**Hand-over after customer visit: root rake for 5-tonne excavators**

The customer clears scrub and old hedges. Digging buckets bring up too much soil, so he wants a root rake that goes on in place of the bucket. Dealers expect about 150 a year, in small batches.

**Work**
- Hold stones and stumps over 280 mm; let 100 mm clods fall through.
- Rake at least 950 mm wide, with nothing beyond 1,250 mm, for the trailer.
- Points enter 280 mm before the frame meets the ground, and lie within 3 mm of one line.
- Keep brush off the coupler over at least the middle 500 mm. Many machines have a thumb that presses there.
- At most 210 kg.
- Seen from the side, farthest point no more than 1,100 mm from the front boss centre, to clear the boom when curled.

**Loads, without permanent bending**
- 35 kN breakout, drawn toward the cab with the rake upright: shared by all points, or all on any one.
- 15 kN downward on a middle point, lifting a root.
- 5 kN sideways on an end point.

**Coupler**
Wedge type, no common standard; other buyers will have other makes. Taped on his machine, gauge to follow:
- Hangers 272 mm apart inside.
- Front bosses 85 mm diameter, entering from the cab side. Rear bosses 90 mm, 331 mm behind and 4 mm lower, dropping in from above.
- The wedge pushes up on a face climbing 12° rearward, through a point 534 mm behind and 72 mm below the front boss centre. It needs 55 mm of face.

**Conditions**
Wet, stony clay, outdoors, down to -20 °C. Owners have a welder and a grinder.

**Price**
Dealers will pay about €1,900, so it should leave us for under €1,200.

**Our means**
A general fabrication shop: machining, welding, rolling, profile cutting, sawing, folding, blasting and painting. We can call on foundries, forges, heat treaters, galvanisers, steel stockholders and makers of digging teeth.

**Design reasoning**

## What the ground does to the rake

Heights are from the points and lengths run rearward from the top tube's axis. Shared evenly, 35 kN is 7 kN a point. The hard case is all of it on one end point: it twists the frame about the hangers and bends it sideways. A side blow bends a tine across its thin direction.

## How many tines, and how long

| Choice | Alternative | Why it loses |
|---|---|---|
| Five tines at 262.5 mm pitch | Four | Even at the 950 mm minimum the gaps are 295 mm; stones over 280 mm escape |
| | Six | At this width only 94 mm stays clear between the braces; a wider frame adds mass and cost |
| Points 1,005 mm from the front boss | 970 mm | The lower tube would meet the ground after 242 mm, 38 mm too soon |
| | 1,100 mm | By the sum below, the top tube would reach 371 MPa, past its 355 MPa yield |
| Two full-length outer tines, three short inner ones | Five full-length | About 31 kg more wear plate, less 12 kg of ribs: 209 kg before weld metal |
| 100 × 100 × 10 mm tubes | 80 × 80 × 10 mm | 290 MPa in torsion alone; shear yield is 205 MPa |
| Welded wear pads | Bought socket teeth | More to buy, and an adapter on every tine; owners can grind off a pad and weld on another, with preheat |

The price aim decides the short inner tines: wear plate goes only where the rake meets soil, or where stress demands it.

## Getting the load up to the coupler

Two square tubes cross the rake. The outer tines close their ends; the inner tines fork round the lower one.

Suppose the top tube carries an end point's load alone:

- Torsion: 35 kN × 804 mm / (2 × 8,014 mm² × 10 mm) = 176 MPa.
- Bending at the ear: 35 kN × 379 mm / 90,600 mm³ = 146 MPa.
- Combined: √(146² + 3 × 176²) = 338 MPa, against 355. A wall 10% thin, as EN 10210 allows, gives about 366, so the lower tube's share must be worked out or the wall thickened.

An 8 mm wall gives about 400 MPa. The lower tube has the same section, so there is one stock size and one saw setting.

A middle tine has no direct way up. If the two ribs behind the shield's edges took its load, each 95 mm deep, they would see 35 kN × 754 mm / 2 / (16 × 95² / 6) = 548 MPa. So a deeper backbone stands under each ear. Beside the upper tube, where it is 130 mm deep, half the load gives 17.5 kN × 738 mm / (16 × 130² / 6) = 287 MPa. A point beside the middle one stands under a rib; half its load there gives 548 MPa again, so the sharing must be worked out and the rib deepened to suit. The backbone sweeps out under the rear boss, where the coupler pushes down.

The shield covers the middle two bays, keeps brush off the coupler and gives the thumb a face. It is also the front flange of the ribs and backbones.

## Tines that stay straight

Under the same assumption, an outer tine just below the top tube sees 35 kN × 754 mm / (16 × 145² / 6) = 471 MPa. S355 would yield. A 450 HB quenched plate yields at about 1,200 MPa, resists stones and still welds. I cut the curve from plate, because a bar 145 mm deep is hard to bend on edge.

Gussets brace the tines from the lower tube's underside. The outer tines have no tube outside them, so a low rib does that job there. Beyond the braces 172 mm of tine stands free: 5 kN × 172 mm / (105 × 16² / 6) = 192 MPa.

If only the welds on a fork's two sides held an inner tine, they would see 35 kN × 222 mm / 100 mm / (2 × 50 mm × 5.6 mm) = 139 MPa in shear, against 205. Lifting a root asks about half of that: 15 kN × 262 mm. The weld round the top tube's end sees 35 kN × 804 mm / (2 × 9,807 mm² × 5.6 mm) = 256 MPa if that tube takes the whole load, and direct shear adds about 31. The weld metal yields at about 266, so the leg must grow from 8 to 12 mm.

## Hook, saddle and wedge

Each ear has an open hook, a saddle and a wedge seat. Drawing 35 kN sets up a pair of forces at the bosses: 35 kN × 976 / 331 = 103 kN. If one hook took it all, its weakest section, 62 mm deep and slanting up behind the boss, would see 103 kN × 47 mm / (20 × 62² / 6) = 378 MPa before the curve concentrates it. I estimate over 500 MPa locally, still to be tested, so the 20 mm ears are quenched plate too. A change of coupler changes the ears' profile and spacing, and with the spacing the ear base's width and the backbones' places, but not the tines.

## Cutting instead of tooling

At 150 a year I want no dies or patterns.

| Piece | Material | Process | What it asks of the shape |
|---|---|---|---|
| Tines | 450 HB, 16 mm | Laser | Lines and arcs; 1.5 mm play in the fork |
| Wear tips | 450 HB, 16 mm | Laser, ground bevel | Overhang each side for the weld |
| Ears | 450 HB, 20 mm | Laser | Open faces, cut to size |
| Ribs, backbones, side ribs, ear base | S355, 16 mm | Laser | Plain outlines, lands for fillets |
| Gussets | S355, 16 mm | Laser, ground bevel | Blunt point, clipped corner |
| Tubes | S355, hot finished | Saw | Equal lengths, square ends |
| Shield | S355, 6 mm | Laser, press brake | Seven equal, parallel bends |

Nothing is bought beyond plate, tube, wire and paint.

## Building from the lower tube outward

1. Set the inner tines on the lower tube in a comb fixture, points against a stop.
2. Stand the ribs and backbones on the tube and lower the top tube into their seats.
3. Close the tube ends with the outer tines.
4. Preheat the wear plate and weld from the middle outward. The tubes breathe through the last 20 mm of an end seam, closed when they have cooled.
5. Add the shield, gussets, side ribs and tips.
6. Weld on the ear base, then the ears, set on a dummy coupler.
7. Inspect, blast, prime and paint.

Fillets are 12 mm on the ears, 10 mm on the ear base and the backbones' ends, 5 mm on the shield and 8 mm elsewhere; those round the top tube's ends must grow to 12 mm.

## Check against the brief

| Target | Verdict |
|---|---|
| Hold over 280 mm | Met: widest gap 246.5 mm |
| Drop 100 mm clods | Met: 146 mm between gussets |
| 950 to 1,250 mm wide | Met: 1,066 mm over the tines, 1,126 mm over the side ribs |
| 280 mm penetration | Open: 282 mm from tip to lower tube at the best angle; about 160 mm with the rake upright |
| Points within 3 mm | To be tested; rests on the fixture |
| Middle 500 mm covered | Met: 570 mm, up to the top tube |
| 210 kg | Met: 190 kg plus weld metal |
| 1,100 mm from front boss | Met: 1,005 mm |
| Four load cases | To be tested once the top tube, ribs and end welds are settled; the other sums stay below yield |
| Coupler fit | To be tested with the gauge; about 63 mm of wedge face |
| -20 °C | To be tested; the wear plate is a 27 J grade at that temperature, but the S355 has yet to be specified as J2 |
| Under €1,200 | Not costed; material and shop hours must be priced before release. Served by short inner tines, one main plate thickness, one tube size and no dies or patterns |

Of the six matters below, the first four stay open, and the hooks must change before release; the model still has no nibs on them. The last two I accept:

- **Penetration.** The lower tube's front corner, rounded to 15 mm, has its centre 214.7 mm behind the tips and 205.5 mm above them: √(214.7² + 205.5²) − 15 = 282 mm. That depth is there only when the rake is tilted so that the points go straight in, and the 2 mm to spare is less than the points may stray. The customer must say whether that tilt will do; if not, the lower tube must rise. Still longer tines would add torsion to a top tube already near its limit.
- **Shock.** Half as much again on one end point may yield the top tube's front wall at an ear's toe. Inspect that weld; size the wall for shock too.
- **Pushing backward.** Full force on one end point may yield the sharp rear corners of the backbones and ear base. They need a smoother run-out, and a sum for it.
- **Hooks without a nib.** The rake can slide off until the wedge is in, so it must not be lifted before then. Each hook needs a nib at its mouth that lets the boss in but holds it while the rake hangs unwedged, to be tried at every angle of curl.
- **Shield lap.** Only 5 mm of its 20 mm lies on the tube's flat, so the groove behind is welded full.
- **Fit-up.** Gussets are handed, the outer tines carry no locating marks, and an extreme tube may need its fork eased.

design.py (build123d, millimetres) builds the pieces and their assembly, and ends with product, the parts list, where each made piece names the folder of its shop programs. Its other words: bodies: what moves as one, the first standing still; joins: how the copies of a body hold; order: each copy with the way it comes from, and how far; stands: false if it is held, hung or bolted down; mounted: what a wall, door or bench holds; part_of: the larger machine; digs: goes into the ground; carries: the load of its use; yearly: how many are made in a year; spec: the ratings, loads, sizes and flows of such a product.

FILE: design.py
"""Excavator root rake: five plate tines on two square tubes, with a shield and wedge-coupler ears.

Flat plates lie as they are cut. In side profiles x runs toward the back of the rake and y upward.
"""
from math import radians, tan

from build123d import *


PLATE_T = 16                    # tines, ribs, backbones, gussets, tips and ear base
TINES, PITCH = 5, 262.5
NOTCH_PLAY = 1.5                # where a plate straddles a tube, which may be 1% oversize

# Cross tubes: hot-finished square hollow section, EN 10210
TUBE, TUBE_R = 100, 15
TUBE_WALL = 10
TUBE_L = (TINES - 1) * PITCH - PLATE_T
TOP_TUBE_Z = 804
LOWER_TILT = 26

# Shield: flat, then a row of equal brake bends, then flat on the lower tube
SHIELD_W, SHIELD_T = 570, 6
SHIELD_HEAD, SHIELD_FACET, SHIELD_FOOT = 189, 40, 91
SHIELD_BENDS, SHIELD_BEND_R = 7, 15
SHIELD_BEND = LOWER_TILT / SHIELD_BENDS
SHIELD_LAP = 20                 # on each tube

# Behind the shield: a rib at each edge, and a backbone under each ear
RIB_DEPTH = 95
COPE_H = 6                      # their ends follow the tubes' corners so far
BACKBONE_KNEE, BACKBONE_KNEE_R = (190, 764), 120        # from here it sweeps out under the ear's tail
BACKBONE_WRAP = 20              # down the lower tube's back, past its middle
BACKBONE_END, BACKBONE_R = 22, 15

# Tines
TINE_H, TINE_DEPTH, TINE_TOP_R = 871, 145, 12
FRONT_CURVE_Z, BACK_CURVE_Z = 631, 591
BACK_KNEE, BACK_HEEL = (-22, 221), (-231, 18)
SEAT_TOP, SEAT_ANGLE = (-307, 47), 38
SEAT_L, SEAT_STEP = 62, 13
NOSE_H, NOSE_R = 6, 4           # ends above the wear tip's edge; drawn without the weld round it
HORN_H, HORN_R = 15, 8          # above the lower tube's middle

# Wear tips
TIP_L, TIP_ROOT_W, TIP_NOSE_W, TIP_R = 80, 46, 36, 3
TIP_LAND, TIP_BEVEL = 12, 20
TIP_GAP = 1                     # root gap of the weld at the seat's step

# Gussets and side ribs: in one plane, down the middle of the tines
BRACE_ANGLE = 48
GUSSET_L, GUSSET_W, GUSSET_END_W = 130, 50, 16
GUSSET_BEVEL = BRACE_ANGLE - LOWER_TILT         # seats the gusset flat under the tube
GUSSET_CLIP = 15                # clears the tube's weld
SIDE_RIB_L, SIDE_RIB_CREST, SIDE_RIB_H, SIDE_RIB_END_H = 185, 65, 30, 6

# Ears, about the top tube's axis. Wedge couplers have no common standard: hook, saddle, wedge seat and gap are
# cut to the buyer's coupler, and the ears are set on its dummy for welding. The wedge takes up the cut's scatter.
EAR_T, EAR_GAP, EAR_R = 20, 272, 5
EAR_TOE_Z, EAR_TOE_W = 10, 4
HOOK, HOOK_D = (-134, 172), 85
LIP_ANGLE, LIP_L, BEAK_ANGLE, BEAK_L = 27, 58, 5, 53
BEAK_TOP, BEAK_R, BROW, BROW_R = (-192, 238), 14, (-112, 265), 140
SADDLE, SADDLE_D = (197, 168), 90
SHOULDER_ANGLE, SHOULDER_L, SHOULDER_R, PEAK_ANGLE, PEAK_L = 20, 43, 25, 14, 36
TAIL_ANGLE = 24
TAIL_L, TAIL_END_H = 165, 25
WEDGE_ANGLE, WEDGE_L, WEDGE_R = 12, 75, 10
BASE_LAP = 25                   # of the ear base on the top tube
BASE_L, BASE_LAND, BASE_R = 275, 16, 15


def way(angle):
    return Vector(1, 0).rotate(Axis.Z, angle)


def round_corners(sketch, radius, *corners):
    fillet([sketch.vertices().sort_by_distance(corner)[0] for corner in corners], radius)


# The back face of the shield, from its top edge through each bend to its lower edge
shield_line = [Vector(-TUBE / 2, TOP_TUBE_Z - TUBE / 2 + SHIELD_LAP)]
for i, length in enumerate([SHIELD_HEAD, *[SHIELD_FACET] * (SHIELD_BENDS - 1), SHIELD_FOOT]):
    shield_line.append(shield_line[-1] + way(-90 - i * SHIELD_BEND) * length)

lower_back, lower_up = way(-LOWER_TILT), way(90 - LOWER_TILT)
lower_axis = shield_line[-1] + lower_back * TUBE / 2 - lower_up * (TUBE / 2 - SHIELD_LAP)
rib_line = [shield_line[0] - Vector(0, SHIELD_LAP - COPE_H), *shield_line[1:-1],
            shield_line[-1] + lower_up * (SHIELD_LAP - COPE_H)]
base_edge = Vector(TUBE / 2 - BASE_LAP, TOP_TUBE_Z + TUBE / 2)
seat_down, seat_out = way(180 + SEAT_ANGLE), way(90 + SEAT_ANGLE)
seat_top = Vector(SEAT_TOP)
tail_top = Vector(SADDLE) + way(-PEAK_ANGLE) * SADDLE_D / 2 + way(90 - PEAK_ANGLE) * PEAK_L + way(-TAIL_ANGLE) * TAIL_L
wedge_mouth = tail_top - Vector(0, TAIL_END_H)
wedge_root = wedge_mouth - way(WEDGE_ANGLE) * WEDGE_L


def tine_profile():
    front, back = -TINE_DEPTH / 2, TINE_DEPTH / 2
    step = seat_top + seat_out * SEAT_STEP
    seat_end = seat_top + seat_down * SEAT_L
    nose = seat_end - seat_out * NOSE_H
    with BuildSketch() as profile:
        with BuildLine():
            Polyline((front, FRONT_CURVE_Z), (front, TINE_H), (back, TINE_H), (back, BACK_CURVE_Z))
            spine = TangentArc((back, BACK_CURVE_Z), BACK_KNEE, tangent=(0, -1))
            TangentArc(BACK_KNEE, BACK_HEEL, tangent=spine % 1)
            Polyline(BACK_HEEL, nose, seat_end, seat_top, step)
            TangentArc((front, FRONT_CURVE_Z), step, tangent=(0, -1))
        make_face()
        round_corners(profile, TINE_TOP_R, (front, TINE_H), (back, TINE_H))
        round_corners(profile, NOSE_R, nose)
    return profile.sketch


def make_outer_tine():
    with BuildPart() as tine:
        extrude(tine_profile(), PLATE_T, dir=(0, 0, 1))
    return tine.part


def make_inner_tine():
    """The lower end of the tine profile, forked round the lower tube."""
    notch = TUBE + NOTCH_PLAY
    horn_top = lower_axis + lower_up * HORN_H
    with BuildPart() as tine:
        with BuildSketch() as profile:
            add(tine_profile())
            split(bisect_by=Plane(horn_top, z_dir=-lower_up))
            with Locations(lower_axis + lower_up * NOTCH_PLAY / 2):
                RectangleRounded(notch, notch, TUBE_R, rotation=-LOWER_TILT, mode=Mode.SUBTRACT)
            round_corners(profile, HORN_R, *[horn_top + lower_back * side * TINE_DEPTH / 2 for side in (-1, 1)])
        extrude(amount=PLATE_T, dir=(0, 0, 1))
    return tine.part


def tube_outlines():
    with BuildSketch() as outlines:
        with Locations((0, TOP_TUBE_Z), Location(lower_axis, -LOWER_TILT)):
            RectangleRounded(TUBE, TUBE, TUBE_R)
    return outlines.sketch


def make_shield_rib():
    """Backs the shield's edge, in line with an inner tine, and is coped to both tubes."""
    depth = Vector(RIB_DEPTH, 0)
    back_foot = rib_line[-1] + lower_back * RIB_DEPTH
    with BuildPart() as rib:
        with BuildSketch():
            with BuildLine():
                Polyline(rib_line[1] + depth, rib_line[0] + depth, *rib_line, back_foot)
                TangentArc(rib_line[1] + depth, back_foot, tangent=(0, -1))
            make_face()
            add(tube_outlines(), mode=Mode.SUBTRACT)
        extrude(amount=PLATE_T, dir=(0, 0, 1))
    return rib.part


def make_backbone():
    """Takes the digging moment from the lower tube straight up to an ear. Its back edge is straight up to the knee."""
    arm = base_edge + Vector(BASE_L - BASE_LAND, 0)
    elbow = arm - Vector(0, BACKBONE_END)
    wrap = lower_axis - lower_up * BACKBONE_WRAP
    heel = wrap + lower_back * (TUBE / 2 + BACKBONE_END)
    with BuildPart() as backbone:
        with BuildSketch() as profile:
            Polygon(*rib_line, rib_line[-1] + lower_back * TUBE / 2, wrap, heel, BACKBONE_KNEE, elbow, arm,
                    (TUBE / 2, arm.Y), (TUBE / 2, TOP_TUBE_Z), (0, rib_line[0].Y), align=None)
            add(tube_outlines(), mode=Mode.SUBTRACT)
            round_corners(profile, BACKBONE_KNEE_R, BACKBONE_KNEE)
            round_corners(profile, BACKBONE_R, heel, elbow)
        extrude(amount=PLATE_T, dir=(0, 0, 1))
    return backbone.part


def make_cross_tube():
    with BuildPart() as tube:
        with BuildSketch(Plane.YZ):
            RectangleRounded(TUBE, TUBE, TUBE_R)
            RectangleRounded(TUBE - 2 * TUBE_WALL, TUBE - 2 * TUBE_WALL, TUBE_R - TUBE_WALL, mode=Mode.SUBTRACT)
        extrude(amount=TUBE_L / 2, both=True)
    return tube.part


def make_shield():
    with BuildPart() as shield:
        with BuildSketch(Plane.YZ):
            with BuildLine():
                FilletPolyline(*shield_line, radius=SHIELD_BEND_R + SHIELD_T)
                offset(amount=SHIELD_T, side=Side.RIGHT)
            make_face()
        extrude(amount=SHIELD_W / 2, both=True)
    return shield.part


def make_right_gusset():
    """The edge along x stands on the tine, the bevelled edge along y under the tube."""
    with BuildPart() as gusset:
        with BuildSketch() as profile:
            Polygon((0, 0), (GUSSET_L, 0), (GUSSET_L, GUSSET_END_W), (0, GUSSET_W), align=None)
            chamfer(profile.vertices().sort_by_distance((0, 0))[0], GUSSET_CLIP)
        extrude(amount=PLATE_T / 2, both=True)
        split(bisect_by=Plane((0, 0, -PLATE_T / 2)).rotated((0, 90 + GUSSET_BEVEL, 0)))
    return gusset.part


def make_left_gusset():
    return mirror(make_right_gusset(), Plane.XY)


def make_side_rib():
    with BuildPart() as rib:
        with BuildSketch():
            Rectangle(SIDE_RIB_L, SIDE_RIB_END_H, align=(Align.CENTER, Align.MIN))
            Polygon((-SIDE_RIB_L / 2, SIDE_RIB_END_H), (SIDE_RIB_L / 2, SIDE_RIB_END_H),
                    (SIDE_RIB_CREST / 2, SIDE_RIB_H), (-SIDE_RIB_CREST / 2, SIDE_RIB_H), align=None)
        extrude(amount=PLATE_T / 2, both=True)
    return rib.part


def make_wear_tip():
    """The nose points along -y, and is bevelled underneath. Its edge is the rake's lowest point."""
    with BuildPart() as tip:
        with BuildSketch() as profile:
            Polygon((-TIP_ROOT_W / 2, 0), (-TIP_NOSE_W / 2, -TIP_L), (TIP_NOSE_W / 2, -TIP_L), (TIP_ROOT_W / 2, 0), align=None)
            fillet(profile.vertices(), TIP_R)
        extrude(amount=PLATE_T)
        split(bisect_by=Plane((0, -TIP_L, PLATE_T - TIP_LAND)).rotated((-TIP_BEVEL, 0, 0)))
    return tip.part


def make_ear():
    hook, saddle = Vector(HOOK), Vector(SADDLE)
    front, top = -TUBE / 2 - NOTCH_PLAY, TUBE / 2
    hook_low, hook_high = hook + way(LIP_ANGLE - 90) * HOOK_D / 2, hook + way(BEAK_ANGLE + 90) * HOOK_D / 2
    lip, beak = hook_low - way(LIP_ANGLE) * LIP_L, hook_high - way(BEAK_ANGLE) * BEAK_L
    saddle_front, saddle_rear = saddle - way(SHOULDER_ANGLE) * SADDLE_D / 2, saddle + way(-PEAK_ANGLE) * SADDLE_D / 2
    shoulder, peak = saddle_front + way(90 + SHOULDER_ANGLE) * SHOULDER_L, saddle_rear + way(90 - PEAK_ANGLE) * PEAK_L
    heel = (wedge_root.X, top + PLATE_T)
    step = (base_edge.X, top + PLATE_T), (base_edge.X - PLATE_T, top)       # down over the ear base's weld
    with BuildPart() as ear:
        with BuildSketch() as profile:
            with BuildLine():
                Polyline(hook_high, beak, BEAK_TOP, BROW, shoulder, saddle_front)
                RadiusArc(saddle_front, saddle_rear, -SADDLE_D / 2)
                Polyline(saddle_rear, peak, tail_top, wedge_mouth, wedge_root, heel, *step, (front, top),
                         (front, EAR_TOE_Z), (front - EAR_TOE_W, EAR_TOE_Z), lip, hook_low)
                RadiusArc(hook_low, hook_high, -HOOK_D / 2)
            make_face()
            round_corners(profile, BROW_R, BROW)
            round_corners(profile, BEAK_R, beak, BEAK_TOP)
            round_corners(profile, SHOULDER_R, shoulder)
            round_corners(profile, WEDGE_R, wedge_root)
            round_corners(profile, TUBE_R, (front, top))
            round_corners(profile, EAR_R, lip, peak, tail_top, wedge_mouth, heel)
        extrude(amount=EAR_T, dir=(0, 0, 1))
    return ear.part


def make_ear_base():
    """Lies level on the top tube and the backbones, and ties the ears to them and to each other."""
    with BuildPart() as base:
        with BuildSketch():
            RectangleRounded(EAR_GAP + 2 * (EAR_T + BASE_LAND), BASE_L, BASE_R, align=(Align.CENTER, Align.MIN))
        extrude(amount=PLATE_T)
    return base.part


def upright(x, thickness=PLATE_T, z=0):
    """Stands a side profile up, centred on x."""
    return Pos(x - thickness / 2, 0, z) * Plane.YZ.location


def beside(x, side, down):
    """In the plane of the braces, on one side of the tine at x, so far down from the lower tube."""
    along = way(-90 - BRACE_ANGLE)
    at = lower_axis - lower_up * TUBE / 2 + along * (down - PLATE_T / 2 * tan(radians(GUSSET_BEVEL)))
    x_dir = Vector(0, along.X, along.Y)
    return Plane((x + side * PLATE_T / 2, at.X, at.Y), x_dir, x_dir.cross(Vector(side, 0, 0))).location


tine_x = [(i - (TINES - 1) / 2) * PITCH for i in range(TINES)]
ear_x = [side * (EAR_GAP + EAR_T) / 2 for side in (-1, 1)]
tip_root = seat_top + seat_down * TIP_GAP

if __name__ == "__main__":
    outer_tine, inner_tine, shield_rib, tube = make_outer_tine(), make_inner_tine(), make_shield_rib(), make_cross_tube()
    left_gusset, right_gusset, side_rib = make_left_gusset(), make_right_gusset(), make_side_rib()
    backbone, tip, ear = make_backbone(), make_wear_tip(), make_ear()
    assembly = Compound(children=[
        Location((0, lower_axis.X, lower_axis.Y), (-LOWER_TILT, 0, 0)) * tube,  # Cross tube-1
        Location((0, 0, TOP_TUBE_Z)) * tube,  # Cross tube-2
        *[upright(x) * outer_tine for x in (tine_x[0], tine_x[-1])],  # Outer tine
        *[upright(x) * inner_tine for x in tine_x[1:-1]],  # Inner tine
        *[upright(x) * shield_rib for x in (tine_x[1], tine_x[-2])],  # Shield rib
        *[upright(x) * backbone for x in ear_x],  # Backbone
        Location() * make_shield(),  # Shield-1
        *[beside(x, -1, 0) * left_gusset for x in tine_x[1:]],  # Left gusset
        *[beside(x, 1, 0) * right_gusset for x in tine_x[:-1]],  # Right gusset
        *[beside(side * tine_x[-1], side, GUSSET_L - SIDE_RIB_L / 2) * side_rib for side in (-1, 1)],  # Side rib
        *[Location((x, tip_root.X, tip_root.Y), (SEAT_ANGLE, 0, 0)) * tip for x in tine_x],  # Wear tip
        *[upright(x, EAR_T, TOP_TUBE_Z) * ear for x in ear_x],  # Ear
        Location((0, base_edge.X, base_edge.Y)) * make_ear_base(),  # Ear base-1
    ])

BREAKOUT = 35000                    # newtons, of a 5 t excavator
WEAR_PLATE = "wear steel 450 HB"    # quenched, weldable and tough (27 J at -20 C): one grade for tines, tips and ears
STRUCTURAL = "structural steel S355"
MATERIALS = {"Outer tine": WEAR_PLATE, "Inner tine": WEAR_PLATE, "Wear tip": WEAR_PLATE, "Ear": WEAR_PLATE,
             "Cross tube": STRUCTURAL, "Shield": STRUCTURAL, "Shield rib": STRUCTURAL, "Backbone": STRUCTURAL,
             "Left gusset": STRUCTURAL, "Right gusset": STRUCTURAL, "Side rib": STRUCTURAL, "Ear base": STRUCTURAL}


def copies(piece, count):
    return [f"{piece}-{n + 1}" for n in range(count)]


lower_tube, top_tube = tubes = copies("Cross tube", 2)
outer, inner = copies("Outer tine", 2), copies("Inner tine", TINES - 2)
ribs, backbones = copies("Shield rib", 2), copies("Backbone", 2)
tines, tips, ears = [outer[0], *inner, outer[1]], copies("Wear tip", TINES), copies("Ear", 2)
gussets, side_ribs = copies("Left gusset", TINES - 1) + copies("Right gusset", TINES - 1), copies("Side rib", 2)

# MAG fillet welds all round, with low-hydrogen wire of 460 MPa yield: leg 5 on the shield, 12 on the ears, 10 on the
# ear base and the backbones' ends, 8 elsewhere.
# The grooves that the tubes' corners leave behind the shield and under the ear base are welded full.
# The tubes breathe through the last 20 mm of an end seam, which is closed when they have cooled.
# The beads, and their run-out tails at the points of gussets and side ribs, are not drawn
welds = [
    *[(tine, tube) for tine in outer for tube in tubes],
    *[(piece, lower_tube) for piece in inner + gussets],
    *[(rib, piece) for rib in ribs + backbones for piece in (*tubes, "Shield-1")],
    *[("Shield-1", tube) for tube in tubes],
    *zip(gussets, tines[1:] + tines[:-1]),
    *zip(side_ribs, outer),
    *zip(tips, tines),
    *[(ear, piece) for ear in ears for piece in (top_tube, "Ear base-1")],
    *[("Ear base-1", piece) for piece in (top_tube, *backbones)],
]

product = {
    "name": "Excavator root rake",
    "yearly": 150,
    "pieces": {name: {"folder": name.lower().replace(" ", "_"), "material": material, "finish": "black paint"}
               for name, material in MATERIALS.items()},
    "bodies": {"rake": [lower_tube]},
    "joins": [[a, b, "weld"] for a, b in welds],
    "order": [
        {"put": [lower_tube]},
        {"put": inner, "from": [0, -lower_up.X, -lower_up.Y], "travel": 100},
        {"put": ribs + backbones, "from": [0, lower_up.X, lower_up.Y], "travel": 100},
        {"put": [top_tube], "from": [0, 0, 1], "travel": 120},
        {"put": outer[:1], "from": [-1, 0, 0], "travel": 40},
        {"put": outer[1:], "from": [1, 0, 0], "travel": 40},
        {"put": ["Shield-1"], "from": [0, -1, 0], "travel": 150},
        {"put": gussets, "from": [0, -lower_up.X, -lower_up.Y], "travel": 200},
        {"put": side_ribs[:1], "from": [-1, 0, 0], "travel": 40},
        {"put": side_ribs[1:], "from": [1, 0, 0], "travel": 40},
        {"put": tips, "from": [0, seat_out.X, seat_out.Y], "travel": 40},
        {"put": ["Ear base-1"], "from": [0, 0, 1], "travel": 40},
        {"put": ears, "from": [0, 0, 1], "travel": 100},
    ],
    "stands": False,
    "part_of": "excavator",
    "mounted": ears,        # held only at hook, saddle and wedge seat, by the excavator's coupler
    "digs": tips + tines + gussets + side_ribs,
    "carries": [{"on": tips, "newtons": BREAKOUT, "way": [0, 1, 0]}],
    "spec": {"loads": [{"on": tips[0], "newtons": BREAKOUT, "way": [0, 1, 0]},    # an end tine on a stump
                       {"on": tips[2], "newtons": BREAKOUT, "way": [0, 1, 0]},    # the middle tine on a stump
                       {"on": tips[2], "newtons": 15000, "way": [0, 0, -1]},      # the middle tine lifting a root
                       {"on": tips[0], "newtons": 5000, "way": [1, 0, 0]}]},      # a glancing blow
}
